**Kick-off memo: ceiling-mounted C-arm angiography system**

Hospitals that equip rooms for catheter work on heart and vessels want the floor around the patient free. We will build them a ceiling-mounted angiography system: a six-axis C-arm stand, a tilting patient table and a suspension for one large screen. Plan for 300 systems a year.

**Room.** The ceiling is 2,900 mm high and takes M12 fixings every 500 mm. All guideways fixed to it must fit a field of 7.0 × 2.2 m. The whole system may weigh 2,300 kg.

**Already chosen**
- X-ray tube: 190 mm diameter, 420 mm long, 42 kg
- Collimator: 14 kg
- Detector: 340 × 455 mm, 17 kg
- Screen: 58 inch, 48 kg, four M8 holes at 400 × 400 mm

**Stand (mechanical ranges)**
- 2.7 m along the room
- Swing of 80° to either side of the head end
- Beam rolls around the patient 100° one way and 160° the other, at 45°/s
- Beam tips 80° toward head and feet, at 20°/s
- Detector approaches the patient by 260 mm and turns from portrait to landscape
- 700 mm clear from the isocentre, the point the beam turns about, to the inside of the C

**Table**
- Carries a 225 kg patient plus 1,000 N of resuscitation, anywhere in its travel
- Lying surface comes down to 900 mm or lower, and rises 250 mm from its lowest point
- Top moves by hand 1,000 mm lengthwise and 300 mm across
- Tilts 15° each way
- Standard 25 × 10 mm accessory rail along both sides

**Screen.** Staff move it by hand 3.2 m along the room and 2.3 m across it. Its height adjusts by 280 mm under power.

**Safety and care.** If the supply fails, staff must be able to push the stand off the patient and slide the level table top. Outer surfaces are wiped with disinfectant after every case.

Processes and suppliers are open.

**Design reasoning**

**Loads first**

- Table: 225 kg × 9.81 + 1,000 N = 3.2 kN. With the top fully toward the head, the patient's centre is 1.71 m from the pedestal's middle and the chest about 2.35 m. 2.2 × 1.71 + 1.0 × 2.35 + about 1.3 for the top itself ≈ 7.4 kN m.
- C: the tube, the detector and the C between them do not balance about the isocentre. That moment sizes two drives.

**Decisions**

1. **Two overlapping pairs of rails.** Stand travel is rail length less roller base, one roller diameter and two buffers: 4,300 − 1,180 − 122 = 2,998 mm. The screen's bridge gets 3,678 mm from the same length. Laid end to end, the pairs need 8.6 m, and the field is 7 m. So the stand's pair lies inside the screen's pair and overlaps it lengthwise, in 6.16 × 1.84 m. The price is that carriage and bridge cannot pass. Buffers and a distance sensor sit between them.

2. **One long C in a short sleeve.** The C must span about 180° anyway to join tube and detector. A second sliding stage would not shorten it, and would add rollers, a drive and play. One stage does it: the C covers 194° and the sleeve 85°. At either end of ±90° at least 40° of C, and four rollers in each side groove, remain engaged.

3. **An extruded, rolled C.** The 6063 section is 350 mm wide and 112 mm deep, with a channel for leads, and weighs about 120 kg. Aluminium cannot bear the rollers' line contact, so hardened spring-steel strips line each groove. They are bonded or screwed in after the seats are routed true, so nothing is quenched after forming. Eccentric bushes set the 16 rollers.

4. **A gear rim to slide the C.** A toothed belt would need idlers and 3 m of tensioned belt, whose stretch shows in the image. A module 3 rim in three segments meets a pinion 19.5° below the sleeve's axis, where the C is always present.

5. **Drives sized by imbalance.**
   - *C slide:* C, strips and rim weigh about 150 kg, centred 0.54 m behind the beam: 150 × 9.81 × 0.54 = 795 N m. Tube, head and fittings bring the estimate to about 1,000 N m. The drive gives 1,300 N m at 25°/s.
   - *Roll (propeller):* the same 1,000 N m can act here, and in the worst pose the sleeve and its drive add nearly 300. The drive gives 1,360 N m at 54°/s, and its 2,000 N m peak starts the motion. The 60 N m to spare rest on estimated weights.
   - *Swing:* no gravity load. About 650 kg m² × 0.21 rad/s² = 136 N m, of 210 rated and 420 peak. The ring's drag under the overhanging arm comes on top, and is still to be worked out.
   - *Carriage:* 1,100 kg × 0.3 m/s² + about 110 N of rolling drag = 440 N, of 800.
   - *Detector lift:* about 39 kg × 9.81 = 380 N, of 680.
   - *Detector turn:* the detector is centred on its ring, so 20 N m only has to overcome drag and inertia.

6. **A cast L-arm.** A box 350 × 150 mm with 20 mm walls in A356 weighs 49 kg/m. Welded from 8 mm steel it weighs 61 kg/m, and the curved leg and bearing seats become many parts. With the C slid to its end, about 290 kg hangs 1.4 m from the leg: 4.0 kN m. At the leg's cable opening the section modulus is about 600 cm³, so the stress is about 7 MPa; at the top of the drive opening it is about 300 cm³, which with the sleeve gives about 15 MPa. In temper T6 the alloy's fatigue strength is about 60 MPa. Stiffness and casting set the wall, not strength. With the sleeve, the roll bearing sees about 4.6 kN m; the ten M12 screws through its inner ring, on a 160 mm circle, take the most: 4 × 4,600 / (10 × 0.16) = 11.5 kN each.

7. **Counter rollers in the carriage.** With the arm crosswise, the moving mass is centred roughly 0.5 m off the swing axis, and the tracks are only 0.455 m off it. The carriage would tip. Four eccentric rollers bear on the upper tracks to prevent that.

8. **Table: lift, then tilt, then float.** With the slides above the tilt, the top always moves in its own plane.
   - *Tilt:* a reducer on the tilt axis would have to hold 7.4 kN m. A jack 210 mm off the axis needs 7.4 / 0.201 = 37 kN at full tilt, of 60 kN.
   - *Lift:* 3.2 kN plus roughly 4 kN of moving table, of 12 kN. Two size 35 roller rails guide it. Blocks 126 mm apart see 7.4 / (2 × 0.126) = 29 kN each, against 130 kN static.
   - *Tilted top:* four rail clamps hold 4,800 N against (3.2 + about 1.9) kN × sin 17° = 1.5 kN downhill.
   - *Pedestal's foot end:* the cover needs a notch there to come down over the plugs. With the table raised, the notch alone would stand open 448 − 372 = 76 mm above the connector panel, and a hand in there could be caught as the table comes down. So a guard of folded 2 mm steel, welded to the panel, fills the notch from 160 to 455 mm above the floor; the notch's upper edge runs between 168 and 448 mm. The sockets sit in two rows, because a third would make the guard 50 mm taller, and the tilt apron would hit it.

9. **Power failure frees the patient.** Clutches in the carriage and swing drives close only while they have current. The slide brakes also hold only with current, so the level top floats. The rail clamps keep their state without current, so a tilted top stays put. Keys on the L-arm's two handles open the clutches in normal use.

10. **Leads in three hanging hoses.** Corrugated hose of 68 mm runs from ceiling to carriage, carriage to L-arm, and L-arm to C. The second has 1,420 mm between its mouths and needs 1,385 at the far end of the swing. The third passes a T-piece on the sleeve, so one loop serves the roll and another the slide. The C's gearmotor lead leaves there, and flexes only inside the hose.

11. **Screen on bridge, trolley and column.** Drag pads hold bridge and trolley where they are left. Screen, beam, guard loop and the column's ram weigh about 90 kg, or 900 N; the self-locking column lifts 2,500 N.

**How it is made at 300 a year**

- *L-arm and sleeve:* sand-cast with 1° draft; bearing and drive seats milled.
- *Rails, beams, hooks:* extruded 6063, sawn and drilled.
- *Carriage and table frames:* laser-cut steel, welded or bolted. On welded frames, seats are milled and eyes bored afterwards, because welding moves them.
- *Covers:* mostly ABS, pressure-formed in hollow tools, 3 or 4 mm thick, with drafted walls and rounded edges. Openings are routed. Injection tools this large do not suit 300 a year.
- *Control module lids and bases:* moulded, because they need a seal groove or tongue.
- *Gears:* 42CrMo4, hobbed; the roll pair is induction hardened and ground.
- *Bought:* slewing rings, gearmotors, jacks, column, profile rails, rollers, gear rim, carbon table top, hose fittings.

**Assembly and service**

1. Hang the rails, run in carriage and bridge, close the rails with their buffered ends.
2. Bolt the L-arm to the swing ring, which comes on the carriage; then roll bearing, sleeve, wheel and drive.
3. Feed the C, with the detector lift on it, into the sleeve; fit C drive, tube, collimator and detector.
4. Dress the stand's hoses and fit its covers; hang column and screen with theirs.
5. Anchor the floor plate and build the table upward, covers included.

The sleeve's side strips come off to reset rollers. A hatch in the cable boom lets leads be laid in. Most covers come off by screws from outside; those round the pedestal are screwed to ledges inside.

**Check against the brief**

| Target | Verdict |
|---|---|
| Guideways in 7.0 × 2.2 m | Met: 6.16 × 1.84 m |
| M12 fixings every 500 mm | Rails planned for that pitch; the pull on each fixing is to be worked out with the arm crosswise |
| 2,300 kg | To be weighed |
| Stand 2.7 m, screen 3.2 × 2.3 m | Met: 2,998 mm; 3,678 × 2,578 mm, each with the other parked clear and the table lowered. The stand passes the pedestal only with the C over the table |
| Swing 80° each side | Met: 93° |
| Roll 100°/160°, 45°/s | Angles met: 120°/185°. Speed not shown yet: 54°/s by rating, but with under 5% of torque to spare; to be worked out and tested |
| Tip 80°, 20°/s | Met: 90°; 25°/s by rating, to be tested |
| Detector 260 mm, quarter turn | Met: 300 mm, 90° |
| 700 mm clear in the C | Met: 784 mm at the screw heads of the cable guide |
| 225 kg + 1,000 N | Lift and tilt drives and the lift's guides hold it by calculation; slides and frames to be tested. The top is bought for 325 kg, but 225 + 1,000 / 9.81 = 327 kg, plus the mattress: a higher rating must be ordered |
| Surface 900 mm, rise 250 mm | Met: 818 mm with mattress, 280 mm |
| Float 1,000 × 300 mm | Met: 1,200 × 350 mm |
| Tilt 15° | Missed at low heights. The mechanism gives 17°, but with the top at its head stop 15° needs the deck at 924 mm or more, to keep the tip off the floor. The controller refuses the rest of the tilt until staff have raised the table that far, and refuses to lower it again while it is so tilted; whether 15° is also needed lower down is a question for the buyer |
| Screen height 280 mm | Met: 320 mm |
| 25 × 10 mm rail | Met on both sides, over 1.97 m from the foot end |
| Release without power | Provided; push force to be tested |
| Disinfectant | To be tested on ABS and its glued joints, on the foam pads and in the hoses' grooves |

**Weak spots, still open**

- The loaded top sags; the controller allows 50 mm for it. The true sag must be worked out and measured, and the allowance set to it.
- The roll drive has little torque to spare in its worst pose. Its load must be summed from the parts' weights, with the bearing's drag; if the torque falls short, it needs a larger gearmotor or the C a counterweight.
- The screen's hoses bend tightly behind it. Their loops must be checked against the hose's smallest radius, and widened if they are tighter.
- The C gearmotor's lead may bend to about eight diameters at one end of the roll. It needs a life test.
- The screen is placed by eye, outside the collision control, so the driven stand could push it into someone. That need is missed. Before release, its trolley and swivel must get encoders that report to that control. Still to be worked out are their places, room for their leads in the screen's hoses, and a way out of them at the trolley; the model has none of this yet.
- At the pedestal's foot end the cover's edge stands out 9 mm from the guard, and comes down to about 30 mm above the plugs. A fingertip has room there, a whole hand does not. The edge needs a safety strip that stops the lift, which isn't drawn yet.
- Over the table, collision control cuts the C's ranges. What is left must be worked out and put to the buyer.

design.py (build123d, millimetres) builds the pieces and their assembly, and ends with product, the parts list, where each made piece names the folder of its shop programs. Its other words: bodies: what moves as one, the first standing still; joins: how the copies of a body hold; joints: a tree, each at 0 in the pose drawn; stops: copies that meet at the end of a range; loops: pins that close a linkage; couples: gears, screws, belts and cables; cables: drawn only; order: each copy with the way it comes from, and how far; show: about six seconds of the product at work; stands: false if it is held, hung or bolted down; mounted: what a wall, door or bench holds; carries: the load of its use; yearly: how many are made in a year; spec: the ratings, loads, sizes and flows of such a product; drives: what moves each axis; tools: tool points with their payload; tolerances: datums, sizes and fits that matter, by piece. Part 1 of 6:

FILE: design.py
"""Ceiling-mounted angiography system: six-axis C-arm stand, tilting patient table and monitor suspension."""

import functools
import math
from collections import namedtuple
from contextlib import contextmanager

from build123d import *


# ---------------------------------------------------------------- room and rails
CEILING, ISOCENTRE = 2900, 1065
RAIL_LENGTH, RAIL_WIDTH, RAIL_HEIGHT = 4300, 110, 95
STAND_RAIL_X, STAND_RAIL_Y = -2245, 440  # head end, and the mouth of each channel; the travel is centred on the ceiling socket of the hose
MONITOR_RAIL_X, MONITOR_RAIL_Y = -400, 810
CHANNEL_DEPTH, TRACK_TOP, TRACK_THICK, TRACK_WIDTH, TRACK_GAP = 36, -76, 3, 30, 63
CHANNEL_TOP = TRACK_TOP + TRACK_GAP + TRACK_THICK
RAIL_SECTION = [(0, 0), (RAIL_WIDTH, 0), (RAIL_WIDTH, -RAIL_HEIGHT), (94, -RAIL_HEIGHT), (94, -90), (86, -90), (86, -RAIL_HEIGHT), (62, -RAIL_HEIGHT), (62, -90), (54, -90), (54, -RAIL_HEIGHT),
                (0, -RAIL_HEIGHT), (0, TRACK_TOP - TRACK_THICK), (CHANNEL_DEPTH, TRACK_TOP - TRACK_THICK), (CHANNEL_DEPTH, CHANNEL_TOP), (0, CHANNEL_TOP)]
RAIL_CELL = [(50, -12), (97, -12), (97, -80), (50, -80)]
CEILING_PITCH = 500  # M12 fixings
ROLLER_D, ROLLER_GAP, ROLLER_STUD, END_PLATE = 62.5, 5, 42, 8
SIDE_REACH, SIDE_ROLLER = ROLLER_GAP + CHANNEL_DEPTH - TRACK_THICK, (18, 16)  # the axial rollers run on a steel track on the channel's back; their diameter and length
COLLAR_D, ECCENTRIC, COUNTER_STUD, WASHER_16 = 20, 1, 46, (30, 17, 3)  # of the rollers that are set by turning
DRAG_PAD_D, DRAG_PAD_PRESS = 28, 0.2
RAIL_BUFFER, SLIDE_BUFFER = (28, 30), (25, 20)  # diameter and length
END_BUFFER, END_BUFFER_STUD, OVERRUN = (50, 30), (10, 10), 2  # of swivel and propeller, and its stud; the stops of propeller and detector turn stand so many degrees past their ranges
ROLLER_Z = CEILING + TRACK_TOP + ROLLER_D / 2
RACK_LENGTH, RACK_WIDTH, RACK_HEIGHT, RACK_FLANGE, RACK_PINION_D, RACK_PINION_WIDTH = 3200, 20, 14, (36, 6), 60, 24  # the bridge passes 4 under its tips

# ---------------------------------------------------------------- carriage and swivel
CARRIAGE_HALF, CARRIAGE_Z, CARRIAGE_FLOOR, CARRIAGE_SIDE, CARRIAGE_TOP = 400, 2668, 20, 20, 2795
RING_SEAT, RING_SEAT_DEPTH, CARRIAGE_FIXTURE = (186, 232), 2, (220, 240)  # radii of the swivel ring's seat, milled after welding, and the holes that hold the frame on the mill
CARRIAGE_Y = STAND_RAIL_Y - ROLLER_GAP - CARRIAGE_SIDE
CARRIAGE_ROLLERS, COUNTER_ROLLERS, CARRIAGE_ARM = (-590, -510, 510, 590), (-430, 430), (2792, 2892)  # on arms that pass over the bridge
BUMPER_Y, BUMPER_Z, SENSOR_SIZE = 300, 2745, (60, 40, 20)  # buffers and distance sensor that face the bridge
CARRIAGE_DRIVE = (-100, CARRIAGE_Y, CEILING - RAIL_HEIGHT - RACK_HEIGHT - RACK_PINION_D / 2)
BOOM_X, BOOM_Z, BOOM_SIZE, BOOM_WALL, BOOM_END, BOOM_SOCKETS = 360, 2700, 80, 4, 1370, (790, 1305)
BOOM_AXIS, HATCH_SPAN, HATCH_HEIGHT, HATCH_LAP, HATCH_THICK = BOOM_Z + BOOM_SIZE / 2, (740, 1345), 44, 10, 2
BOOM_COLLAR, COLLAR_SIZE = (610, 690), 90
SOCKET_PROFILE = [(40, 0), (60, 0), (60, -10), (45, -10), (45, -88), (43, -90), (37, -90), (36, -89), (36, -80), (39, -80), (39, -1)]  # its shoulder holds the insert
SOCKET_SCREWS, HOSE_D, BOOM_PORT = 52, 68, 64
JAW_LENGTH, JAW_RIB, STAR_LENGTH, STAR_PRESS = 40, 3, 25, 0.4  # at each end of a hose, ribbed jaws lie in its corrugations, and a rubber star behind them grips the leads
INSERT_D, INSERT_SEAT = 2 * SOCKET_PROFILE[-2][0], SOCKET_PROFILE[-2][1]
HOSE_END = -INSERT_SEAT - JAW_LENGTH  # from a socket's flange
BOOM_LANES = {"anode": (17, 10, 16), "cathode": (17, -10, 16), "propeller": (15, -22, 1), "trunk": (14, 22, 1), "oil in": (12, -7, 0), "oil out": (12, 7, 0), "arc": (12, 0, -14), "node": (7, -7, -24), "stator": (8, 7, -24)}  # a lead's diameter and place in the star
CARRIAGE_LANES, CLUTCH_LANE = {"carriage": (10, 15, -14), "swivel": (10, -15, -14), "distance": (5, 24, -10)}, (5, 0, 27)
ARC_LANES = {"anode": (17, 10, 14), "cathode": (17, -10, 14), "trunk": (14, 0, -2), "oil in": (12, 16, -6), "oil out": (12, -16, -6), "sensors": (5, 0, -16), "stator": (8, -9, -19)}
ELBOW_LANES = {**ARC_LANES, "oil in": (12, 21, 3), "arc": (12, 13, -8)}  # the arc gearmotor's lead goes with them as far as the sleeve
MAINS_LANE, SIGNAL_LANES = (9, 0, 0), {"lift": (6, 5, 3), "receiver": (6, -5, 3), "video": (5, 0, -6)}
HUB_LANES = [(d, x, -y) for d, x, y in (*BOOM_LANES.values(), CLUTCH_LANE)]
INSERTS = {"Boom insert": [*BOOM_LANES.values(), *CARRIAGE_LANES.values()], "Hub insert": HUB_LANES, "Mains insert": [MAINS_LANE], "Signal insert": list(SIGNAL_LANES.values())}
CUFF_D, CUFF_NECK, CUFF_FOOT, CUFF_SCREWS = 88, (70, 62, 24), (2, 28, 58, 10), (15, 51)  # neck: outside, bore and length; foot: from, to, half width and thickness
CUFF_LENGTH = STAR_LENGTH + JAW_LENGTH
CUFF_LANES = {"Elbow cuff": ELBOW_LANES, "Guide cuff": ARC_LANES}
CEILING_SOCKETS = [(270, 1930, CEILING), (1540, 1990, CEILING), (1320, 1990, CEILING)]  # for the stand, at the middle of its travel, and two for the monitor
SWIVEL_ANGLE = 87  # of the L-arm from +x; 180 is the head end
SWIVEL_RANGE = 0, 2 * (180 - SWIVEL_ANGLE)
SWIVEL_BUFFER_AT, SWIVEL_STOP, HUB_LUG = (280, 2638), (80, 20), (60, 30)  # radius and height; width and thickness of the stops under the carriage, and of the lug on the hub that meets them
MODULE, PINION_TEETH, SWIVEL_TEETH, WHEEL_TEETH, PINION_WIDTH = 4, 18, 72, 60, 44
SWIVEL_OFFSET = MODULE * (SWIVEL_TEETH - PINION_TEETH) / 2
SWIVEL_OUTER_PCD, SWIVEL_INNER_PCD, HUB_SEAT, HUB_CEILING = 420, 335, 2610, 2580
Motor = namedtuple("Motor", "box height motor_d motor_length shaft_d shaft_length holes screw")
SMALL_MOTOR, SWIVEL_MOTOR = Motor(50, 46, 40, 90, 10, 31, 18, 4), Motor(100, 90, 80, 200, 25, 74, 35, 8)
CARRIAGE_MOTOR, ARC_MOTOR, PROPELLER_MOTOR = SWIVEL_MOTOR._replace(shaft_length=52), Motor(110, 110, 90, 200, 25, 55.5, 40, 8), Motor(140, 135, 120, 190, 35, 74, 50, 10)
KEYS = {35: (10, 20.8), 25: (8, 15.8), 10: (3, 6.4)}  # DIN 6885: width, and depth of the keyway from the axis
END_SCREWS, SHAFT_SHORT = {35: (12, 25, 45, 4), 25: (10, 20, 32, 3), 10: (4, 10, 14, 1.5)}, 0.3  # by shaft: screw, its length, and the end washer

# ---------------------------------------------------------------- L-arm: x behind the beam, z above the floor
ARM_HALF, ARM_WALL, ARM_EDGE, BEAM_BOTTOM, BEAM_TOP, FOOT_FRONT, FOOT_BACK, FOOT_BOTTOM = 175, 20, 14, 2490, 2640, 1345, 1500, 885
ARM_SEAM = [(FOOT_BACK, FOOT_BOTTOM, 30), (FOOT_BACK, 1440, 600), (1085, 2250, 900), (1005, BEAM_TOP, 30)]
ARM_OUTLINE = [(120, BEAM_BOTTOM, 30), (895, BEAM_BOTTOM, 20), (935, 2215, 900), (FOOT_FRONT, 1420, 600), (FOOT_FRONT, FOOT_BOTTOM, 40), *ARM_SEAM, (420, BEAM_TOP, 80), (280, 2600, 80), (120, 2600, 30)]
HUB_FLAT, HUB_BOTTOM, HUB_TOP, HUB_BORE, HUB_PORT = 245, 2483, 2607, 430, (10, 2545)
HUB_PORT_D, JOINT_FLANGE, JOINT_SCREWS, JOINT_LIP, JOINT_FLOOR = 68, (112, 8), 46, 17, 3  # the hose leaves the hub by a ball joint, which leans 30 degrees each way
BALL_D, BALL_OUT, BALL_SPAN, BALL_LEAN = 104, 48, (-38, 20), (20, 17)
HUB_PLAN = [(-252, 0), (-244, 102, 70), (-100, HUB_FLAT, 70), (130, HUB_FLAT, 150), (390, 140), (390, 0)]
CAP_D, CAP_TOP, CAP_DEPTH, SPIGOT_BOTTOM = 470, 2482, 36, 2462
SPIGOT_D, CAP_PAD = 452, 5  # rubber pads between spigot and cap take up the casting's scatter
BEARING_SEAT, MOTOR_SEAT, MOTOR_SEAT_SPAN, MOTOR_PLATE = 1330, 1496, (1120, 1300), 15
COVER_WALL, THIN_WALL, DRAFT = 4, 3, 1.5
RIM_GAP, SHALLOW_CROWN = 0.1, 4.2  # a sawn rim stands so far off what it meets, and the crown of a shallow cover may come out so thick
BACK_COVER_BOTTOM, BACK_COVER_DEPTH, FOOT_COVER_DEPTH = 1337, 124, 164
ELBOW_AT, ELBOW_OUT, ELBOW_CUFF = (1425, ARM_HALF, 1390), 82, 60.5
HANDLE_AT, HANDLE_THICK = (1374, 1300), 20
RELEASE_KEY, RELEASE_KEY_AT = (50, 24, 2), (38, 22)
HANDLE_OUTLINE = [(0, 0), (75, 0), (75, 22, 10), (150, 52, 120), (275, 44, 9), (275, 64, 9), (145, 78, 150), (60, 40, 40), (0, 40, 6)]
DUCT_OUTLINE = [(350, 2506, 20), (865, 2506, 20), (865, 2590, 20), (700, 2590, 20), (665, 2622, 20), (430, 2622, 60), (350, 2598, 20)]
DUCT_DEPTH, DUCT_SEAM, TOP_COVER_DEPTH, SEAM_GAP, ARM_PORT = 69, 690, 37, 0.6, (720, 2550)
PCB_SIZE, PCB_HOLES, PCB_THICK = (100, 70), (45, 30), 1.6
PLUGS, PLUG_TOP = {"J1": (-27, 27), "J7": (11, 27), "J4": (25, 27), "J2": (-32, -26), "J8": (-15, -26), "J9": (2, -26), "J3": (24, -26)}, 8.5  # middles of the JST XH headers
JOYSTICK_PLUGS = "J2", "J8", "J9"

# ---------------------------------------------------------------- propeller, sleeve and arc: origin in the isocentre, angles from +x up
SLEEVE_SEAT, BEARING_WIDTH, BEARING_BORE, BEARING_OUTER_PCD, BEARING_INNER_PCD, FLANGE_PCD, FLANGE_THICK = 1240, 40, 130, 250, 160, 218, 22
WHEEL_BORE, SHAFT_END = 120, 108  # the shaft's spigot centres the wheel
SHAFT_PROFILE = [(46, 0), (124, 0), (125, 1), (125, FLANGE_THICK - 1), (124, FLANGE_THICK), (94, FLANGE_THICK), (94, 50), (BEARING_BORE / 2, 50), (BEARING_BORE / 2, 87), (64, 88),
                 (WHEEL_BORE / 2, 88), (WHEEL_BORE / 2, SHAFT_END - 1), (WHEEL_BORE / 2 - 1, SHAFT_END), (46, SHAFT_END), (45, SHAFT_END - 1), (45, 1)]
SHAFT_PROFILE = [(r - {BEARING_BORE: 0.015, WHEEL_BORE: 0.04}.get(2 * r, 0), z) for r, z in SHAFT_PROFILE]  # slip fits
WHEEL_LENGTH, WHEEL_WIDTH, WHEEL_WEB = 150, 40, 60
WHEEL_PROFILE = [(61, 0), (93, 0), (94, 1), (94, WHEEL_LENGTH - WHEEL_WIDTH), (124, WHEEL_LENGTH - WHEEL_WIDTH), (124, WHEEL_LENGTH), (61, WHEEL_LENGTH), (WHEEL_BORE / 2, WHEEL_LENGTH - 1), (WHEEL_BORE / 2, 1)]
PROPELLER_OFFSET = MODULE * (WHEEL_TEETH + PINION_TEETH) / 2
PROPELLER_RANGE = -185, 120
DOG_ANGLE, DOG_SEAT, DOG_AT, DOG_THICK, DOG_SCREWS = 36, 92, (119.5, 72), 25, (13.5, 13)  # the stop dog stands on a flat of the wheel's hub; radius and height of its buffers; offset and counterbore of its screws
DOG_TOP, DOG_FLAT, FOOT_LUG = DOG_AT[0] + END_BUFFER[0] / 2, 56, (74, 67, 4)  # the wedge in the L-arm's foot that the buffers meet: flank, length and nose
ARC_INNER, ARC_OUTER, ARC_HALF, ARC_TOP, ARC_BOTTOM = 900, 1015, 175, 78, -116
GROOVE_INNER, GROOVE_OUTER, GROOVE_FLOOR, RACE_THICK, RACE_WIDTH = 940, 990, 148, 4, 30  # between the three strips of hardened steel that line each groove
GROOVE_MIDDLE = (GROOVE_INNER + GROOVE_OUTER) / 2
ARC_MIDDLE, ARC_SPAN = (ARC_TOP + ARC_BOTTOM) / 2, ARC_TOP - ARC_BOTTOM
RACE_SEAT, RACE_PLAY, RACE_SCREWS, RACE_SCREW_OFFSET = GROOVE_FLOOR - RACE_THICK, 0.05, 25, 16  # its screws lie to either side of the axial rollers' track
ARC_CHANNEL, ARC_SHIM, ARC_WEB, RIM_SEAT, RIM_CHANNEL, ARC_FACE, FRAME_SCREW_R = 115, 1, 985, 1003, 23, ARC_INNER + THIN_WALL, 920  # the frames in the channel are shimmed to it
SEAT_INNER, SEAT_OUTER = GROOVE_INNER - RACE_THICK - RACE_PLAY, GROOVE_OUTER + RACE_THICK + RACE_PLAY
ARC_CELLS = [[(993, s * 40), (1007, s * 40), (1007, s * 130), (993, s * 130)] for s in (1, -1)]
LINER_TOP, LINER_BOTTOM, STRIP_WIDTH = 47.5, -48.5, 110
RIM_R, RIM_WIDTH, RIM_FLANGE, ARC_PINION_D, ARC_PINION_WIDTH, DRIVE_ANGLE = 1012, 19, (44, 4), 126, 19, -19.5
RIM_SEGMENT, RIM_STOP = 63.5, 0.8  # degrees: each of the rim's three lengths, and the stop screws from the arc's ends
SLEEVE_TOP, SLEEVE_BOTTOM, SLEEVE_HALF, SLEEVE_GAP, LID_SEAT, LID_THICK, DRIVE_CHEEK_Y = 33, -52, 205, 179, 1150, 10, 36
SLEEVE_SIDE = [(905, SLEEVE_HALF, 8), (1035, SLEEVE_HALF, 30), (1128, 150, 40)]
SLEEVE_ROLLERS, ARC_ROLLER_STUD, NUT_POCKET = [28 - 11 * k for k in range(8)], 25, (36, 12)
ARC_SIDE_ROLLER, BUSH_HEAD, BUSH_PLAY, SPANNER_HOLES = (16, 12), 32, 0.04, (26, 3)  # the axial roller's diameter and length; the eccentric bush's flange, and the span and size of its holes for a pin spanner
MOUTH_GAP, MOUTH_THICK, MOUTH_SCREWS = 2, 4, [(930, 192), (1030, 150), (1030, 40)]  # guards that follow the arc's section
SLEEVE_HUB, SLEEVE_DRAFT = 250, 1
BRANCH_X, BRANCH_HEIGHT, BRANCH_ANGLE, BRANCH_WINDOW = 1170, 112, 135, 50  # the T-piece that holds the hose on the hub: its place, the height and direction of the hose's axis, and the length of the window in the hose, between its jaws
BRANCH_STUD, BRANCH_BORE, BRANCH_SPOT = (25, 22), 18, (40, 2)  # its hollow stud, conduit thread M25 x 1.5 to IEC 60423, and the diameter and depth of the spot face under it
BRANCH_NUT, BRANCH_NECK, BRANCH_BEND = (32, 15), (48, 40), (50, 52)  # its union nut, across flats and high; its neck, outside and bore; radius of the lead's bend in it, and height of its centre
BRANCH_HALF = BRANCH_WINDOW / 2 + JAW_LENGTH
LID_SPAN, LID_HALF, LID_CLAMP_Y = (-300, 98), 182, -70
GUIDE_ANGLE, GUIDE_R, GUIDE_HEIGHT, GUIDE_SPOUT = 25, 885, 99, (318, 101, 48)
GUIDE_PORT, GUIDE_PORT_D, SLEEVE_PORT = (85, 0), 60, (16, -110)  # cable ways into the arc and the sleeve
GUIDE_OUTLINE = [(-150, -82, 80), (240, -82, 120), (400, 25, 46), (345, 108, 46), (255, 82, 60), (-150, 82, 80)]
GUIDE_PLATE, GUIDE_FEET, GUIDE_FOOT, GUIDE_POSTS = 6, (-130, 130), (16, 8.4, 12), [(-75, 25), (-75, -25), (230, -25)]  # the plate carries the hose on two bolted feet, and the cover on three posts
TUBE_Z, TUBE_D, TUBE_HALF, SADDLE_X, SADDLE_THICK, PORT_Z = -855, 190, 210, 112, 20, -745
COLLIMATOR_TOP = -500
TUBE_COVER_OUTLINE = [(656, -755), (581, -668, 11), (430, -800, 130), (20, -671, 840), (-400, -778, 22), (-408, -1000), (662, -1000)]
TUBE_COVER_SIDE, TUBE_PANEL, CROWN_SCREW = (-800, 1), (16, 1.5), (150, 195)  # where its sides are as wide as the arc, and their lean; the panels' margin and thickness; y of the screws beside the hood, and their spacers
COLLIMATOR_OUTLINE = [(208, -800), (196, -600, 220), (114, COLLIMATOR_TOP, 16), (-114, COLLIMATOR_TOP, 16), (-182, -600, 220), (-194, -800)]
WINDOW, WINDOW_FRAME, WINDOW_SCREW, BEAM_PORT = 158, 192, 87, 62  # the whole field passes at the shortest distance, with the detector turned either way
COLLIMATOR_SIZE, COLLIMATOR_FLANGE, COLLIMATOR_SCREWS = 190, (164, 232), (70, 107)

# ---------------------------------------------------------------- detector head
HEAD_FRONT, HEAD_SEAM, HEAD_BOTTOM, HEAD_TOP, HEAD_HALF, NOTCH_TOP, NOTCH_HALF = 104, 200, 467, 990, 159, 590, 136
HEAD_OUTLINE = [(150, HEAD_BOTTOM, 20), (388, HEAD_BOTTOM, 75), (420, 800, 62), (588, 653, 16), (660, 733, 20), (660, 920, 20), (150, 920, 20)]
CORNER_SCREW, CORNER_SPACER, CORNER_RECESS = (930, 136.5), 65, (868, 965, 120)  # on the arc's end: radius and y; from and to a radius, and outward from y
HEAD_WEB_X, HEAD_PLATE, SHELF_Z, SCREW_X, LIFT_GEAR_TEETH, LIFT_GEAR_Z, FINE_MODULE = 184, 10, 520, 237, 40, 499, 2
FINE_WIDTH, WEB_BOTTOM = 14, HEAD_BOTTOM + 6
LIFT_MOTOR_X = SCREW_X + FINE_MODULE * LIFT_GEAR_TEETH
SLIDE_FRONT, SLIDE_BACK, SLIDE_TOP, SLIDE_HALF, LIFT_RAIL_Y = 140, 154, 955, 132, 70
SLIDE_SECTION = [(SLIDE_FRONT, -SLIDE_HALF), (176, -SLIDE_HALF), (176, -122), (SLIDE_BACK, -122), (SLIDE_BACK, 122), (176, 122), (176, SLIDE_HALF), (SLIDE_FRONT, SLIDE_HALF)]
NUT_HALF, LOOP_SLOT, LOOP_LANE, LOOP_X, LOOP_TIES = 22, 42, 34, 282, (700, 760)  # the detector's leads pass the web beside the nut bracket
NUT_Z, NUT_BRACKET, LIFT_UP, LIFT_DOWN, SCREW_LEAD = 860, 20, 20, 280, 5
NECK_Z, NECK_PLATE, NECK_R, NECK_TOP = 445, 12, 165, 536
NECK_LEADS, NECK_NOTCH = (40, 485), 16  # y and z of the two leads from the slide; the cover's notches drop over them
DETECTOR_ANGLE, DETECTOR_SIZE, DETECTOR_BOTTOM, CARRIER_TOP, CARRIER_THICK, LID_TOP = -10, (390, 510), 335, 420, 8, 438 + SHALLOW_CROWN
TURN_TEETH, TURN_PINION_TEETH, RING_INNER_PCD, RING_OUTER_PCD, RING_HEIGHT = 108, 20, 140, 184, 25
TURN_OFFSET = FINE_MODULE * (TURN_TEETH + TURN_PINION_TEETH) / 2
TURN_RANGE, TURN_STOP_AT, TURN_STOP_PIN = (-90 - DETECTOR_ANGLE, -DETECTOR_ANGLE), (135, 135), 30  # radius and angle of the stop pin on the carrier, and its length
Guide = namedtuple("Guide", "rail_width rail_height width length height across along screw")
GUIDE_20, GUIDE_25, GUIDE_35 = Guide(20, 18, 44, 77, 30, 32, 36, 5), Guide(23, 22, 48, 84, 36, 35, 35, 6), Guide(34, 29, 70, 124, 55, 50, 50, 8)  # ISO 12090 profile rails
RAIL_PITCH, COLUMN_RAIL_PITCH = 60, 80  # of their screws

# ---------------------------------------------------------------- table: origin on the floor under the middle of the pedestal
TABLE_AT, TABLE_DOWN, TABLE_UP, TILT = (1770, 10), 232, 48, 17
FLOOR_PLATE, BASE_TOP = 25, 45
FLOOR_OUTLINE, FLOOR_TRIM, FLOOR_TRIM_SCREWS = [(-465, -315, 270), (215, -315, 150), (215, 315, 150), (-465, 315, 270)], 1.5, [(-410, 45), (-250, 265), (40, 275)]
ANCHORS, ANCHOR_POCKET = [(x, y) for x in (-220, 80) for y in (-270, 270)], (36, 14)  # M16: head and washer lie in the plate, under the trim
BASE_OUTLINE = [(-373, -228, 150), (398, -228, 100), (398, 228, 100), (-373, 228, 150)]
SKIRT_BOTTOM, SKIRT_TOP, SKIRT_THICK, PANEL_HALF = 28, 372, 1.5, 85
STAY_SCREW, STAY = (-215, 190), (20, 10, 160)  # the screw half-way up the skirt, and the flat bar behind it
PANEL_THICK, TERMINAL_SIZE, TERMINAL_Z, TERMINAL_ROW = 6, (150, 40, 30), 260, 10  # the terminal block behind the connector panel
LIFT_SIDE_Y, LIFT_SIDE, RAIL_SEAT_Y, LIFT_BOTTOM, COLUMN_RAIL = 170, 20, 174, 280, 530  # rails, sill and yoke sit in seats milled in the lift sides
BLOCK_SHIM, UPRIGHT_Y, UPRIGHT_THICK, LIFT_BLOCK_ZS = 0.5, 124, 25, (390, 516)  # the shim is picked to the measured gap
BLOCK_SEAT_Y, COLUMN_TOP, SEAT_PLAY = RAIL_SEAT_Y - GUIDE_35.height - BLOCK_SHIM, LIFT_BLOCK_ZS[1] + GUIDE_35.length / 2, 0.06
BLOCK_SEAT_BOTTOM, SEAT_CORNER = LIFT_BLOCK_ZS[0] - GUIDE_35.length / 2 - 15, 9
PIVOT_Z, PIVOT_DROP, PIN_D, BUSH_D, KEEPER_OFFSET = 785, 39, 30, 36, 23.5
BUSH_LENGTH, BUSH_FLANGE, PIVOT_SHIM, PIN_PLAY = 17, (46, 2), (42, PIN_D + 0.2, 1.9), 0.03  # the shims are picked to leave 0.1 beside the welded frame
KEYHOLE = 36, 12  # in the cheeks: for the boring bar and the clevis pin, and for the driver to its keeper
LUG_HEIGHT, LUG_THICK, LUG_Y, EYE_R = 36, 20, 43, 30
LIFT_JACK_X, TILT_JACK_X, YOKE_Z, YOKE_THICK, YOKE_WIDTH, SILL_THICK, SILL_WIDTH = -190, 210, 700, 25, 100, 40, 110
CHEEK_Y, CHEEK_THICK, CHEEK_BOTTOM, RIB_XS, RIB_THICK, RIB_DEPTH = 194, 25, 735, (-312, 165, 312), 20, (45, 70)
TILT_PLATE_Z, TABLE_PLATE = PIVOT_Z + PIVOT_DROP, 18
PIVOT_PIN, CLEVIS_PIN = CHEEK_Y + CHEEK_THICK - RAIL_SEAT_Y - 1, 2 * LUG_Y + LUG_THICK - 0.5
JACK_PIN_Z = LIFT_BOTTOM + SILL_THICK + LUG_HEIGHT
CROSS_Z = TILT_PLATE_Z + TABLE_PLATE + GUIDE_25.height
FRAME_Z, FRAME_THICK, FRAME_SEAT, BOARD_DEPTH = CROSS_Z + TABLE_PLATE + GUIDE_25.height, 12, 3, 33  # the frame is 12 thick at its milled seats
BOARD_Z = FRAME_Z + FRAME_THICK
DECK_Z = BOARD_Z + BOARD_DEPTH + THIN_WALL
CROSS_RAIL_X, LONG_RAIL_Y, LONG_BLOCK_X, CROSS_BRAKE_X, BRAKE_D, STOP_PIN_D = 270, 150, 210, 100, 80, 10
STOP_BLOCK, RAIL_LOCK_XS, RAIL_LOCK = (60, 25, 28), (-100, 0), GUIDE_25._replace(width=60, length=90)
CROSS_TRAVEL, LONG_TO_HEAD, LONG_TO_FOOT = 175, 150, 1050
ENCODER, TAPE, TAPE_GAP, CROSS_ENCODER_X, LONG_ENCODER_AT = (40, 16), (10, 1.5), 1, 45, (-50, 190)  # read head, and its magnetic tape
FRAME_SEATS = [(-41, 41), (LONG_RAIL_Y - GUIDE_25.rail_width / 2 - SEAT_PLAY, LONG_ENCODER_AT[1] + ENCODER[1] / 2 + 4)]  # for the brake, and for a rail and the tape, with room beside the read head
SHOULDER_KNEE, SHOULDER_JOINT, SHOULDER_SLOPE = 795, 797, 38
SHOULDER_SIZE, SHOULDER_BOTTOM, SHOULDER_OPENING, TRAY_SIZE, TRAY_BOTTOM = (852, 514, 132), 742, (305, 175), (770, 536, 85), 850
TRAY_SCREW, TRAY_OPENING = (172, CROSS_Z + TABLE_PLATE / 2), (300, 230)
TRAY_CLEAR = 27  # the tray's rim rises to its ends, so that at full tilt a finger has this room over the pedestal
TILT_WAY, CROSS_WAY, CROSS_WAY_AT = (-200, 30, 85), (50, 40, 15), (-50, 70)  # cable ways: the tilt plate's stays under the tray, and the cross plate's two lie beside the path of the long slide's stop
SLIDE_TIES = (-110, -10), (-125, 10)  # under the cross plate, where the leads' loops end
TILT_PLATE_HALF, CROSS_PLATE_HALF, LIFT_SIDE_SPAN = (335, 206), (335, 260), (LIFT_JACK_X - YOKE_WIDTH / 2, TILT_JACK_X + SILL_WIDTH / 2)
PEDESTAL_HALF, PEDESTAL_BOTTOM, PEDESTAL_TOP, PEDESTAL_CORNER, SHOULDER_SEAM = (432, 265), 318, 740, 140, 205
PEDESTAL_CHAMFER, PEDESTAL_NOTCH, PEDESTAL_DRAFT = (22, 42), 400, 1  # the band at the lower edge, in and up; the top of the notch over the connector panel
PANEL_GUARD = (160, 455), 428, 82, 2  # it fills that notch at every height of the table: from and to, its front, half its width, and its sheet
APRON_CROTCH = 728  # its lower edge rises to the middle, clear of the pedestal's ledge
APRON_GAP, APRON_LAP, APRON_NOTCH = 5, 9, 300  # the apron runs so far inside the pedestal's rim, and reaches so far under it at full tilt
COVER_ANGLE_HALF, COVER_ANGLE_SECTION = 100, [(0, 3), (-32, 3), (-32, 0), (-3, 0), (-3, -37), (0, -37)]
LEDGE_Z, CHEEK_LEDGE_Z, LEDGE_THICK, LEDGE_REACH, LEDGE_SCREW = 620, 760, 12, (248, 240), (80, 24)
FRAME_SPAN, FRAME_HALF, DECK_HALF = (-1370, 515), 250, 260
FRAME_BAR, FRAME_BAR_SPAN, UPPER_BAR, LOWER_BAR = 45, (-1330, 460), 30, 25
FIXTURE_HOLES = [(x, y) for x in (-1345, -890, -435, 20, 485) for y in (-85, 85)]  # hold the frame on the mill
BOARD_WAIST = FRAME_HALF - FRAME_BAR - 1
REBATE_X, REBATE = FRAME_SPAN[0] - 6, 3.15
TOP_BOARD_OUTLINE = [(-2600, -175, 110), (-2000, -240, 600), (-1385, -240, 15), (-1340, -BOARD_WAIST, 30), (300, -BOARD_WAIST, 20), (300, BOARD_WAIST, 20), (-1340, BOARD_WAIST, 30), (-1385, 240, 15), (-2000, 240, 600), (-2600, 175, 110)]
MATTRESS_OUTLINE, MATTRESS_THICK = [(-2660, -185, 130), (-2000, -235, 600), (-455, -235, 150), (-455, 235, 150), (-2000, 235, 600), (-2660, 185, 130)], 70
HEAD_PAD_AT, HEAD_PAD = (-2420, 95), (370, 240, 88)
SIDE_RAIL_Y, SIDE_RAIL_END, SIDE_RAIL_START, SIDE_RAIL = 280, 548, -1420, (10, 25)  # the 25 x 10 accessory rail
SIDE_RAIL_BEND, BAR_BEND, CURTAIN_CORNER = 70, 42, 15
SIDE_RAIL_Z, SLEEVE_XS, SLEEVE_D, DECK_BOTTOM = FRAME_Z + (FRAME_THICK - FRAME_SEAT) / 2, (-1255, -1150, -850, -490, -130, 138, 440), 16, 921
SIDE_RAIL_PATH = [(x, s * (SIDE_RAIL_Y + SIDE_RAIL[0] / 2), SIDE_RAIL_Z) for x, s in ((SIDE_RAIL_START, -1), (SIDE_RAIL_END, -1), (SIDE_RAIL_END, 1), (SIDE_RAIL_START, 1))]
CLAMP_LENGTH, CLAMP_WEB, BRACKET_LENGTH, BRACKET_WEB, BRACKET_SHELF, BRACKET_BOTTOM = 120, 22, 220, 12, -4, -18
CLAMP_SECTION = [(-16, 31), (-16, 8), (-10, 8), (-10, 25), (0.2, 25), (0.2, -12), (CLAMP_WEB, -12), (CLAMP_WEB, 31)]
BRACKET_LIP, BRACKET_JAW, BRACKET_REACH = 4, -6, 165  # the lip passes over the rail's sleeves, and the jaw leaves room to lift it off
BRACKET_SECTION = [(-16, 31), (-16, 25 - BRACKET_LIP), (-10, 25 - BRACKET_LIP), (-10, 25), (0.2, 25), (0.2, BRACKET_JAW), (-16, BRACKET_JAW), (-16, BRACKET_BOTTOM), (BRACKET_REACH, BRACKET_BOTTOM),
                   (BRACKET_REACH, BRACKET_SHELF), (BRACKET_WEB, BRACKET_SHELF), (BRACKET_WEB, 31)]
THUMB_SCREW, THUMB_X = (6, 20), 80  # DIN 464, from below against the rail
MODULE_XS, MODULE_SIZE, MODULE_BASE, MODULE_TOP, MODULE_OUT = (10, 266), (250, 165), 26, 30, 97
MODULE_PLAN, LID_SCREWS, LID_BOSS = [(s * MODULE_SIZE[0] / 2, t * MODULE_SIZE[1] / 2, 22) for s, t in ((-1, -1), (1, -1), (1, 1), (-1, 1))], (101, 58), (10, 8)
LID_GROOVE, TONGUE, SPONGE = (1, 3, 3), (1.25, 2.75, 1.6), 2  # in from the outline, from and to, and height; the tongue presses the sponge cord by 30%
PANEL_HOLE, PANEL_NOTCH_SIZE, PANEL_SEAL, SEAL_SQUEEZE, PANEL_BODY = 22.3, (3.2, 24.1), (34, 26, 1), 0.2, 16  # IEC 60947-5-1: the 22 mm hole with its key notch
POST_D, POST_SPIGOT, POST_PORT, KNOB_STUD = 32, 16, (8, 30), (16, 20)  # the pan knob stands on a post that is bolted to the bracket
KEYPAD_AT, KEYPAD = (0, -36), (136, 54, 0.8)
PAN_KNOB_AT, STOP_BUTTON_AT, MODULE_BOARD_Y, CORD_AT, CORD_D = (88, -25), (-88, -25), -15, (0, 52), 6
FOOT_SWITCH_AT, FOOT_SWITCH = (950, -480), (380, 200, 22)
JOYSTICKS, MODULE_KEYS = [(x, 35) for x in (-72, 0, 72)], [(x, y) for x in (-54, -18, 18, 54) for y in (-14, 14)]
GUARD_D, GUARD_BEND, GUARD_SCREW = 8, 14, 49
GUARD_PATH = [(-90, 43, -7), (-90, 104, -7), (-90, 104, 70), (-90, 66, 70), (90, 66, 70), (90, 104, 70), (90, 104, -7), (90, 43, -7)]
TOUCH_X, TOUCH_SIZE, TOUCH_LEAN, TOUCH_KNEE, TOUCH_RISE, POST_BAR = -270, (315, 220, 40), 25, 150, 115, (10, 40)
POST_PATH = [(0, CLAMP_WEB + POST_BAR[0] / 2 + k * 170 * math.sin(math.radians(TOUCH_LEAN)), z + k * 170 * math.cos(math.radians(TOUCH_LEAN))) for k, z in ((0, -12), (0, TOUCH_KNEE), (1, TOUCH_KNEE))]
CURTAIN_X, CURTAIN_OUT, CURTAIN_FIRST, CURTAIN_STRIP, CURTAIN_PITCH, CURTAIN_BAR = -1335, 220, 55, (195, 785, 3), 165, (12, 50)
CURTAIN_PATH = [(x, y, 9) for x, y in ((35, CLAMP_WEB + CURTAIN_BAR[0] / 2), (-100, CLAMP_WEB + CURTAIN_BAR[0] / 2), (-100, CURTAIN_OUT), (650, CURTAIN_OUT))]

# ---------------------------------------------------------------- monitor suspension: origin under the column
MONITOR_AT, MONITOR_ANGLE, MONITOR_UP, MONITOR_DROP = (1430, 1275), -4, 48, 272
BRIDGE_SPAN, BRIDGE_TOP, BRIDGE_MOUTH, BRIDGE_WIDTH, BRIDGE_HEIGHT, BRIDGE_TRACK = (-1250, 1650), 2785, 110, 50, 150, -131
BRIDGE_SECTION = [(0, 0), (BRIDGE_WIDTH, 0), (BRIDGE_WIDTH, -BRIDGE_HEIGHT), (30, -BRIDGE_HEIGHT), (30, -145), (20, -145), (20, -BRIDGE_HEIGHT), (0, -BRIDGE_HEIGHT), (0, BRIDGE_TRACK), (CHANNEL_DEPTH, BRIDGE_TRACK), (CHANNEL_DEPTH, -68), (0, -68)]
BRIDGE_CELL = [(8, -16), (42, -16), (42, -58), (8, -58)]
HANGER_HALF, HANGER_ROLLER, HANGER_SECTION = 300, 250, [(0, 0), (0, 100), (-12, 100), (-12, 12), (-90, 12), (-90, 0)]
TROLLEY_Z, TROLLEY_BASE, TROLLEY_HALF, TROLLEY_ROLLER = 2612, 18, 150, 100
TROLLEY_SIDE = [(140, 0), (140, TROLLEY_BASE), (BRIDGE_MOUTH - ROLLER_GAP, TROLLEY_BASE), (BRIDGE_MOUTH - ROLLER_GAP, 110), (91, 110), (91, TROLLEY_BASE)]
TROLLEY_COVER, TROLLEY_COVER_SCREWS = 2, (98, (12, 98))
TROLLEY_SECTION = TROLLEY_SIDE + [(-x, z) for x, z in reversed(TROLLEY_SIDE)]
DISC_D, DISC_THICK, SWIVEL_STOP_R = 280, 10, 122
DISC_Z = TROLLEY_Z - RING_HEIGHT - DISC_THICK
COLUMN_SIZE, COLUMN_BOTTOM, RAM_SIZE = 130, 2245, 90
YOKE_HALF, YOKE_SECTION, YOKE_TOP, YOKE_CAP = 390, (140, 80, 8), 2185, 5
YOKE_WINDOW = [(s * 9, YOKE_TOP - YOKE_SECTION[1] / 2 + t * 13, 5) for s, t in ((-1, -1), (1, -1), (1, 1), (-1, 1))]
YOKE_PORT_X, TROLLEY_HOLDER, BRIDGE_HOLDER = 150, (122, 132), (135, -40)
SCREEN_SIZE, SCREEN_Z, SCREEN_BACK, VESA = (1345, 100, 800), 1682, -30, 400  # VESA 400 x 400, M8
LOOP_D, LOOP_WALL, LOOP_BEND, LOOP_HALF, LOOP_TOP, LOOP_BOTTOM, LOOP_Y, GRIP_SPAN, GRIP_D = 30, 2, 100, 735, 2158, 1220, -45, (1360, 2020), 40
LOOP_PATH = [(s * x, LOOP_Y, z) for s, x, z in [(1, YOKE_HALF + YOKE_CAP, LOOP_TOP), (1, LOOP_HALF, LOOP_TOP), (1, LOOP_HALF, LOOP_BOTTOM), (-1, LOOP_HALF, LOOP_BOTTOM), (-1, LOOP_HALF, LOOP_TOP), (-1, YOKE_HALF + YOKE_CAP, LOOP_TOP)]]

# ---------------------------------------------------------------- screws: pitch, clearance hole, and heads by standard; all but the covers' go in with thread locker
PITCH = {3: 0.5, 4: 0.7, 5: 0.8, 6: 1, 8: 1.25, 10: 1.5, 12: 1.75, 16: 2, 22: 1, 25: 1.5}
CLEARANCE = {3: 3.4, 4: 4.5, 5: 5.5, 6: 6.6, 8: 9, 10: 11, 12: 13.5, 16: 17.5}
CAP_HEAD = {3: 5.5, 4: 7, 5: 8.5, 6: 10, 8: 13, 10: 16, 12: 18, 16: 24}
KEY_SIZE = {3: 2.5, 4: 3, 5: 4, 6: 5, 8: 6, 10: 8, 12: 10, 16: 14}
STANDARD = {"Cap screw": "ISO4762", "Button screw": "ISO7380", "Sunk screw": "ISO10642", "Set screw": "ISO4026"}
SPACER_STUD, DRILL_POINT, PIN_PRESS = 8, 118, 0.02  # holes for m6 dowels are reamed under size
GROMMETS = {"Yoke grommet": (25, YOKE_SECTION[2], 18), "Arm grommet": (25, ARM_WALL, 19), "Key grommet": (8, ARM_WALL, 3.2), "Boom grommet": (30, CARRIAGE_SIDE, 24), "Port grommet": (BOOM_PORT, BOOM_WALL, 60),
            "Slide grommet": (16, SLIDE_BACK - SLIDE_FRONT, 10)}  # hole, wall and bore
CLIPS = {"Hose holder": (HOSE_D, 110, 10, 12), "Cable tie mount": (9, 12, 4, 8), "Lead clamp": (ELBOW_LANES["arc"][0], 60, 6, 8)}  # bore, its height, and the stud's thread and length
GLAND_STUD = 10, 8

X, Y, Z = Vector(1, 0, 0), Vector(0, 1, 0), Vector(0, 0, 1)
CUT, BOTH = Mode.SUBTRACT, (1, -1)


# ================================================================ sketch and feature helpers
def sin(angle): return math.sin(math.radians(angle))
def cos(angle): return math.cos(math.radians(angle))
def tan(angle): return math.tan(math.radians(angle))
def polar(r, angle): return r * cos(angle), r * sin(angle)
def on_arc(r, angle, y=0): return Vector(r * cos(angle), y, r * sin(angle))
def circle_of(d, count, start=0): return [polar(d / 2, start + 360 * k / count) for k in range(count)]
def corners(a, b): return [(a, b), (-a, b), (-a, -b), (a, -b)]
def rectangle(x0, x1, y0, y1, r=0): return [(x0, y0, r), (x1, y0, r), (x1, y1, r), (x0, y1, r)]
def centred(length, width, r=0): return rectangle(-length / 2, length / 2, -width / 2, width / 2, r)
def spaced(first, last, count): return [first + (last - first) * k / (count - 1) for k in range(count)]
def frame_at(origin, z, x=None): return Location(Plane(origin, x, z) if x is not None else Plane(origin, z_dir=z))
def side_plane(y): return Plane((0, y, 0), X, -Y)  # sketch in x and z, grows toward -y
def end_plane(x): return Plane((x, 0, 0), Y, X)  # sketch in y and z, grows toward +x
def level(z): return Plane.XY.offset(z)


def path(points, radii, closed=False):
    """Straights through the points, joined by arcs."""
    points, runs = [Vector(*p) for p in points], []
    for k, (p, r) in enumerate(zip(points, radii)):
        if r and (closed or 0 < k < len(points) - 1):
            a, b = (points[k - 1] - p).normalized(), (points[(k + 1) % len(points)] - p).normalized()
            half = a.get_angle(b) / 2
            runs.append((p + a * (r / tan(half)), p + (a + b).normalized() * (r / sin(half) - r), p + b * (r / tan(half))))
        else:
            runs.append((p,))
    edges = []
    for k, run in enumerate(runs):
        edges += [Edge.make_three_point_arc(*run)] if len(run) == 3 else []
        after = runs[(k + 1) % len(runs)][0]
        if (closed or k < len(runs) - 1) and (after - run[-1]).length > 1e-6:
            edges.append(Edge.make_line(run[-1], after))
    return Wire(edges)


def area(points): return sum(a[0] * b[1] - a[1] * b[0] for a, b in zip(points, [*points[1:], points[0]])) / 2

def outline(points, *cells):
    """A sketch from corners (x, y) or (x, y, radius), less its cells."""
    wires = [path([p[:2] for p in row], [p[2] if len(p) > 2 else 0 for p in row], True) for row in (q if area(q) > 0 else q[::-1] for q in (points, *cells))]
    return Face(wires[0], wires[1:])


def inset(points, depth):
    """The same corners, moved inward."""
    way, moved = math.copysign(1, area(points)), []
    for k, p in enumerate(points):
        a, b = (Vector(*p[:2]) - Vector(*points[k - 1][:2])).normalized(), (Vector(*points[(k + 1) % len(points)][:2]) - Vector(*p[:2])).normalized()
        shift = Z.cross(a + b) * (way * depth / (1 + a.dot(b)))
        r = p[2] if len(p) > 2 else 0
        moved.append((p[0] + shift.X, p[1] + shift.Y, r and max(r - depth * math.copysign(1, a.cross(b).Z * way), 1)))
    return moved


def pillow(points, height, edge=0, plane=Plane.XY, wall=0, draft=DRAFT):
    """A drafted extrusion with a rounded top edge; with a wall, the room inside it, which reaches 2 past the rim."""
    past = 2 * bool(wall)
    sketch = outline(inset(points, wall / cos(draft) - past * tan(draft)) if wall else points).moved(Pos(0, 0, -past))
    solid = Solid.extrude_taper(sketch, Z * (height - wall + past), draft)
    if edge > wall:
        solid = solid.fillet(edge - wall, solid.faces().sort_by(Axis.Z)[-1].edges())
    return solid.moved(Location(plane))


def both_ways(points, half, edge=0, draft=DRAFT):
    """A pillow to each side of the parting y = 0, from corners in x and z."""
    one = pillow(points, half, edge, side_plane(0), draft=draft)
    return one.fuse(one.mirror(Plane.XZ))


def leaning(points, half, at_z, lean, edge, wall=0):
    """A side view in x and z between two sides that lean in going up, with rounded edges; with a wall, the room inside."""
    half, reach, bottom = half - wall / cos(lean), 600, min(p[1] for p in points) + wall
    wedge = [(s * (half - dz * tan(lean)), at_z + dz) for s, dz in ((1, -reach), (1, reach), (-1, reach), (-1, -reach))]
    solid = (Solid.extrude(side_plane(300) * outline(inset(points, wall)), -Y * 600) & Solid.extrude(end_plane(-2000) * outline(wedge), X * 4000)).solid()
    sides = solid.faces().sort_by(Axis.Y)
    return solid.fillet(edge - wall, [e for e in sides[0].edges() + sides[-1].edges() if e.bounding_box().max.Z > bottom + 1])


def about_arc(sketch, start, end):
    """A sketch in radius and y, revolved about the isocentre from one angle up to another."""
    return Solid.revolve(sketch.moved(Rot(0, -start, 0)), end - start, Axis((0, 0, 0), -Y))


def arc_path(r, start, end): return Wire([Edge.make_three_point_arc(*(on_arc(r, a) for a in spaced(start, end, 3)))])
def turned(profile, place=Location()): return Solid.revolve(Plane.XZ * outline(profile), 360, Axis.Z).moved(place)
def brick(x, y, z): return Solid.make_box(x[1] - x[0], y[1] - y[0], z[1] - z[0], Plane((x[0], y[0], z[0])))
def bar(at, way, d, length): return Solid.make_cylinder(d / 2, length, Plane(at, z_dir=way))
def boss(at, way, d, length): return turned([(0, 0), (d / 2, 0), (d / 2, length), (0, length + d / 20)], frame_at(at, way))
def hexagon(across): return circle_of(across / cos(30), 6)
def ring(outer_d, inner_d=0): return Face(Wire.make_circle(outer_d / 2), [Wire.make_circle(inner_d / 2)] if inner_d else [])
def slot(span, width): return Face(Wire([*(Edge.make_three_point_arc((s * span / 2, -width / 2), (s * (span + width) / 2, 0), (s * span / 2, width / 2)) for s in BOTH), *(Edge.make_line((-span / 2, s * width / 2), (span / 2, s * width / 2)) for s in BOTH)]))
def block(x, y, z, mode=Mode.ADD): add(brick(x, y, z), mode=mode)
def rod(at, way, d, length, mode=Mode.ADD): add(bar(at, way, d, length), mode=mode)
def plate(points, thickness, plane=Plane.XY, mode=Mode.ADD): extrude(plane * outline(points), thickness, dir=plane.z_dir, mode=mode)
def lathe(profile, mode=Mode.ADD): revolve(Plane.XZ * outline(profile), Axis.Z, mode=mode)


def bent(sketch, points, radius):
    """A section, drawn with x toward the first bend, swept along straights and bends."""
    a, b, c = (Vector(*p) for p in points[:3])
    heading = (b - a).normalized()
    toward = (c - b) - heading * (c - b).dot(heading)
    return Solid.sweep(Plane(a, toward.normalized(), heading) * sketch, path(points, [radius] * len(points)))


def teeth(module, count, backlash, tip=1, root=1.23):
    """An involute wheel of 20 degrees as a hob leaves it, with a tooth on +x."""
    pitch, pace = module * count / 2, 360 / count
    base, top, bottom = pitch * cos(20), pitch + tip * module, pitch - root * module
    involute = lambda r: math.degrees(math.tan(a := math.acos(min(base / r, 1))) - a)
    corner = math.pi * module / 4 + backlash / 2 - root * module * tan(20)
    fillet = [(math.hypot(x, bottom), pace / 2 - math.degrees(math.atan(x / bottom) - (x - corner) / pitch)) for x in spaced(0, root * module / tan(20), 5)]
    flank = [fillet[-1]] + [(r, math.degrees((math.pi * module - 2 * backlash) / 4 / pitch) + involute(pitch) - involute(r)) for r in spaced(fillet[-1][0], top, 5)[1:]]
    edges = []
    for mid in (pace * k for k in range(count)):
        edges += [Edge.make_spline([polar(r, mid + s * a) for r, a in curve]) for s in BOTH for curve in (fillet, flank)]
        edges += [Edge.make_three_point_arc(*(polar(r, centre + s * a) for s in (-1, 0, 1))) for r, centre, a in ((top, mid, flank[-1][1]), (bottom, mid + pace / 2, pace / 2 - fillet[0][1]))]
    return Face(Wire(edges))


def keyed_bore(d, length):
    width, depth = KEYS[d]
    rod((0, 0, 0), Z, d, length, CUT)
    block((0, depth), (-width / 2, width / 2), (0, length), CUT)


# ================================================================ places, fixings and order of assembly
Hole = namedtuple("Hole", "at way d depth tap thread sink bore ream", defaults=(0, 0, 0, None, False))  # bore: a counterbore's diameter and depth; sink: a countersink's diameter
PLACES, BODIES, HOLES, JOINS, STEPS, SCREWS, SPACERS, DOWELS = {}, {"room": []}, {}, [], [[]], {}, {}, {}


def piece_of(copy): return copy.rpartition("-")[0]
def place_of(copy): return PLACES[piece_of(copy)][int(copy.rpartition("-")[2]) - 1]
def body_of(copy): return next(body for body, names in BODIES.items() if copy in names)
def point(frame, at): return (frame * Pos(*at)).position
def direction(frame, way): return point(frame, way) - frame.position
def listed(vector): return [round(v, 6) + 0.0 for v in vector]


def place(piece, body, *places):
    names = [f"{piece}-{len(PLACES.get(piece, [])) + k + 1}" for k in range(len(places))]
    PLACES.setdefault(piece, []).extend(places)
    BODIES.setdefault(body, []).extend(names)
    return names


def step(names, way=None, travel=60, **more):
    moves = {} if way is None else {"path": [listed(move) for move in way]} if isinstance(way, list) else {"from": listed(way), "travel": travel}
    STEPS[-1].append({"put": names, **moves, **more})


def put(piece, body, where, way=None, travel=60, **joins):
    """Places a copy, or several; it comes from way, and is joined as weld=..., glue=... or press=... say."""
    names = place(piece, body, *(where if isinstance(where, list) else [where]))
    step(names, way, travel)
    JOINS.extend([name, other, how] for how, others in joins.items() for name in names for other in ([others] if isinstance(others, str) else others))
    return names if isinstance(where, list) else names[0]


def put_unit(fixed, fixed_body, moving, moving_body, where, way=None, travel=60, turn=Location()):
    names = place(fixed, fixed_body, where) + place(moving, moving_body, where * turn)
    step(names, way, travel)
    return names


@contextmanager
def aside(name, way=None, travel=60, **more):
    """What is put inside is built on the bench, and then goes in as one."""
    STEPS.append([])
    yield
    steps = STEPS.pop()
    STEPS[-1].append({"group": name, "steps": steps})
    step(["@" + name], way, travel, **more)


def same_hole(new, old):
    """Copies of a piece share their holes, even if they are screwed from opposite sides."""
    apart = Vector(new.at) - Vector(old.at)
    return new.d == old.d and apart.cross(Vector(old.way)).length < 0.01 and apart.length <= old.depth


def hole(copy, frame, at, way, *sizes, **more):
    own = place_of(copy).inverse() * frame
    new = Hole(tuple(listed(point(own, at))), tuple(listed(direction(own, way))), *sizes, **more)
    holes = HOLES.setdefault(piece_of(copy), [])
    if not any(same_hole(new, old) for old in holes):
        holes.append(new)


def tap(copy, frame, at, way, d, length):
    thread = round(length + 1.5 * PITCH[d], 1)
    hole(copy, frame, at, way, round(d - PITCH[d], 1), thread + 2 * PITCH[d], d, thread)


def fix(kind, d, length, frame, points, way, grip, through, into, counterbore=0, singly=False, then=None):
    """Screws whose heads bear at the points and whose shanks point along way, through grip of some copies into another, or into one for each."""
    piece, way, names = f"{kind} M{d}x{length}", Vector(way).normalized(), []
    SCREWS[piece] = kind, d, length
    for k, at in enumerate(Vector(*p) for p in points):
        base = into if isinstance(into, str) else into[k]
        names += place(piece, body_of(base), frame * frame_at(at, -way))
        for n, copy in enumerate([through] if isinstance(through, str) else through):
            sunk = counterbore * (n == 0)
            hole(copy, frame, at - way * sunk, way, CLEARANCE[d], sunk + grip + 1, sink=round(2.24 * d, 2) * (kind == "Sunk screw" and n == 0), bore=(CAP_HEAD[d] + 1.5, sunk) if sunk else None)
        if piece_of(base) not in SPACERS:
            tap(base, frame, at + way * grip, way, d, length - grip)
    for batch in [[name] for name in names] if singly else [names]:
        step(batch, [direction(frame, -way) * 2 * length, then] if then else direction(frame, -way), length + counterbore + 2)
    return names


def studded(piece, d, length, frame, points, way, into, through=(), grip=0, then=None, toward=None):
    """Bought parts whose own stud screws in along way."""
    for at in points:
        tap(into, frame, Vector(*at) + way * grip, way, d, length - grip)
        for copy in through:
            hole(copy, frame, at, way, CLEARANCE[d], grip + 1)
    return put(piece, body_of(into), [frame * frame_at(at, -way, toward) for at in points], [direction(frame, -way) * (length + 2), then] if then else direction(frame, -way), length + 2)


def rail_rollers(side, frame, points, way, into, thickness):
    """Set with their axial rollers upright, and locked by nuts. Those of side 1 guide; the others' axial rollers are sprung, and take up the gauge."""
    for at in points:
        hole(into, frame, at, way, 16 + PIN_PRESS, thickness + 1, ream=True)
    put("Rail roller" if side > 0 else "Sprung roller", body_of(into), [frame * frame_at(at, -way, Z) for at in points], direction(frame, -way), ROLLER_STUD + 2)
    put("Lock nut", body_of(into), [frame * frame_at(Vector(*at) + way * thickness, way) for at in points], direction(frame, way), ROLLER_STUD)


def drag_pad(frame, at, way, into, thickness):
    """Screwed through its plate, and locked by a nut behind it."""
    tap(into, frame, at, way, 16, thickness)
    copy = put("Drag pad", body_of(into), frame * frame_at(at, -way), direction(frame, -way), ROLLER_STUD + 2)
    put("Lock nut", body_of(into), frame * frame_at(Vector(*at) + way * thickness, way), direction(frame, way), ROLLER_STUD)
    return copy


def eccentric_rollers(piece, nut, frame, places, way, into, thickness, pocket=None, then=None, bush=None):
    """A place is a roller's axis and the way it runs. Its collar lies off the axis that way, so that a key in the stud's end turns it onto its track; a pocket is its diameter and depth.
    A roller with an axial roller has a bush for collar and washer: the bush is turned, and the key keeps the axial roller in line."""
    wall = thickness - (pocket[1] if pocket else 0)
    for at, along in places:
        hole(into, frame, at + along * ECCENTRIC + way * thickness, -way, COLLAR_D + PIN_PRESS, thickness + 1, bore=pocket, ream=True)
    if bush:
        put(bush, body_of(into), [frame * frame_at(at + along * ECCENTRIC + way * wall, way, along) for at, along in places], direction(frame, way), ROLLER_STUD)
    put(piece, body_of(into), [frame * frame_at(at, -way, along) for at, along in places], [direction(frame, -way) * (thickness + 2), then] if then else direction(frame, -way), COUNTER_STUD + 2)
    for part, height in [("Stud washer", wall)] * (not bush) + [(nut, wall + WASHER_16[2])]:
        put(part, body_of(into), [frame * frame_at(at + way * height, way) for at, _ in places], direction(frame, way), ROLLER_STUD)


def dowels(d, length, frame, points, way, grip, through, into, spare=3):
    """Driven along way before the screws go in: a slip fit in one copy, a press fit in the other."""
    piece, points = f"Dowel {d}x{length}", [Vector(*p) for p in points]
    DOWELS[piece] = d, length
    for at in points:
        hole(through, frame, at, way, d + PIN_PRESS, grip + 1, ream=True)
        hole(into, frame, at + way * grip, way, d - PIN_PRESS, length - grip + spare, ream=True)
    put(piece, body_of(into), [frame * frame_at(at, way) for at in points], direction(frame, -way), length + 2, press=into)


def turn_stop(on, frame, angle, face, way, thickness):
    """A pin that is pressed through its plate, flush with the face at that height, and stands out along way."""
    at = *polar(TURN_STOP_AT[0], angle), face
    hole(on, frame, at, way, STOP_PIN_D - PIN_PRESS, thickness + 1, ream=True)
    put("Turn stop pin", body_of(on), frame * frame_at(at, way), direction(frame, way), thickness + 2, press=on)


def clip(piece, on, frame, at, out, along):
    """A ring on a stud, which holds a hose or lead that runs along."""
    d, length = CLIPS[piece][2:]
    tap(on, frame, at, -out, d, length)
    put(piece, body_of(on), frame * frame_at(at, out, along), direction(frame, out), length + 2)


def grommet(piece, on, frame, at, way):
    """Pushed along way into its hole, where a cable passes a wall."""
    hole_d, wall, _ = GROMMETS[piece]
    hole(on, frame, at, way, hole_d, wall + 1)
    put(piece, body_of(on), frame * frame_at(at, way), direction(frame, -way), wall + 4, snap=on)


def hose_socket(insert, body, where, way, turn=0):
    """The split insert is closed round hose and leads, and pushed into the socket, whose bore shuts it."""
    with aside(f"hose socket {len(PLACES.get('Hose socket', [])) + 1}", way):
        socket = put("Hose socket", body, where * Rot(0, 0, turn))
        put(insert, body, where, direction(where, Z), 2 - INSERT_SEAT, press=socket)
    return socket


def hose_cuff(piece, on, where, length):
    """A hose's end on a foot; the hose leaves along x of where."""
    copy = put(piece, body_of(on), where, direction(where, Z))
    fix("Cap screw", 6, length, where, [(CUFF_SCREWS[0], s * CUFF_SCREWS[1], CUFF_FOOT[3]) for s in BOTH], -Z, CUFF_FOOT[3], copy, on)


def spacers(length, frame, tops, way, into, through=(), grip=0):
    SPACERS[f"Spacer M4x{length}"] = length
    return studded(f"Spacer M4x{length}", 4, SPACER_STUD, frame, [Vector(*p) + way * length for p in tops], way, into, through, grip)


def cover(piece, where, frame, heads, way, length, into, travel, wall=COVER_WALL, **more):
    """A cover on spacers, held by button screws."""
    posts = spacers(length, frame, [Vector(*p) + way * wall for p in heads], way, into, **more)
    copy = put(piece, body_of(into), where, direction(frame, -way), travel)
    fix("Button screw", 4, 10 if length > 12 else 8, frame, heads, way, wall, copy, posts)
    return copy
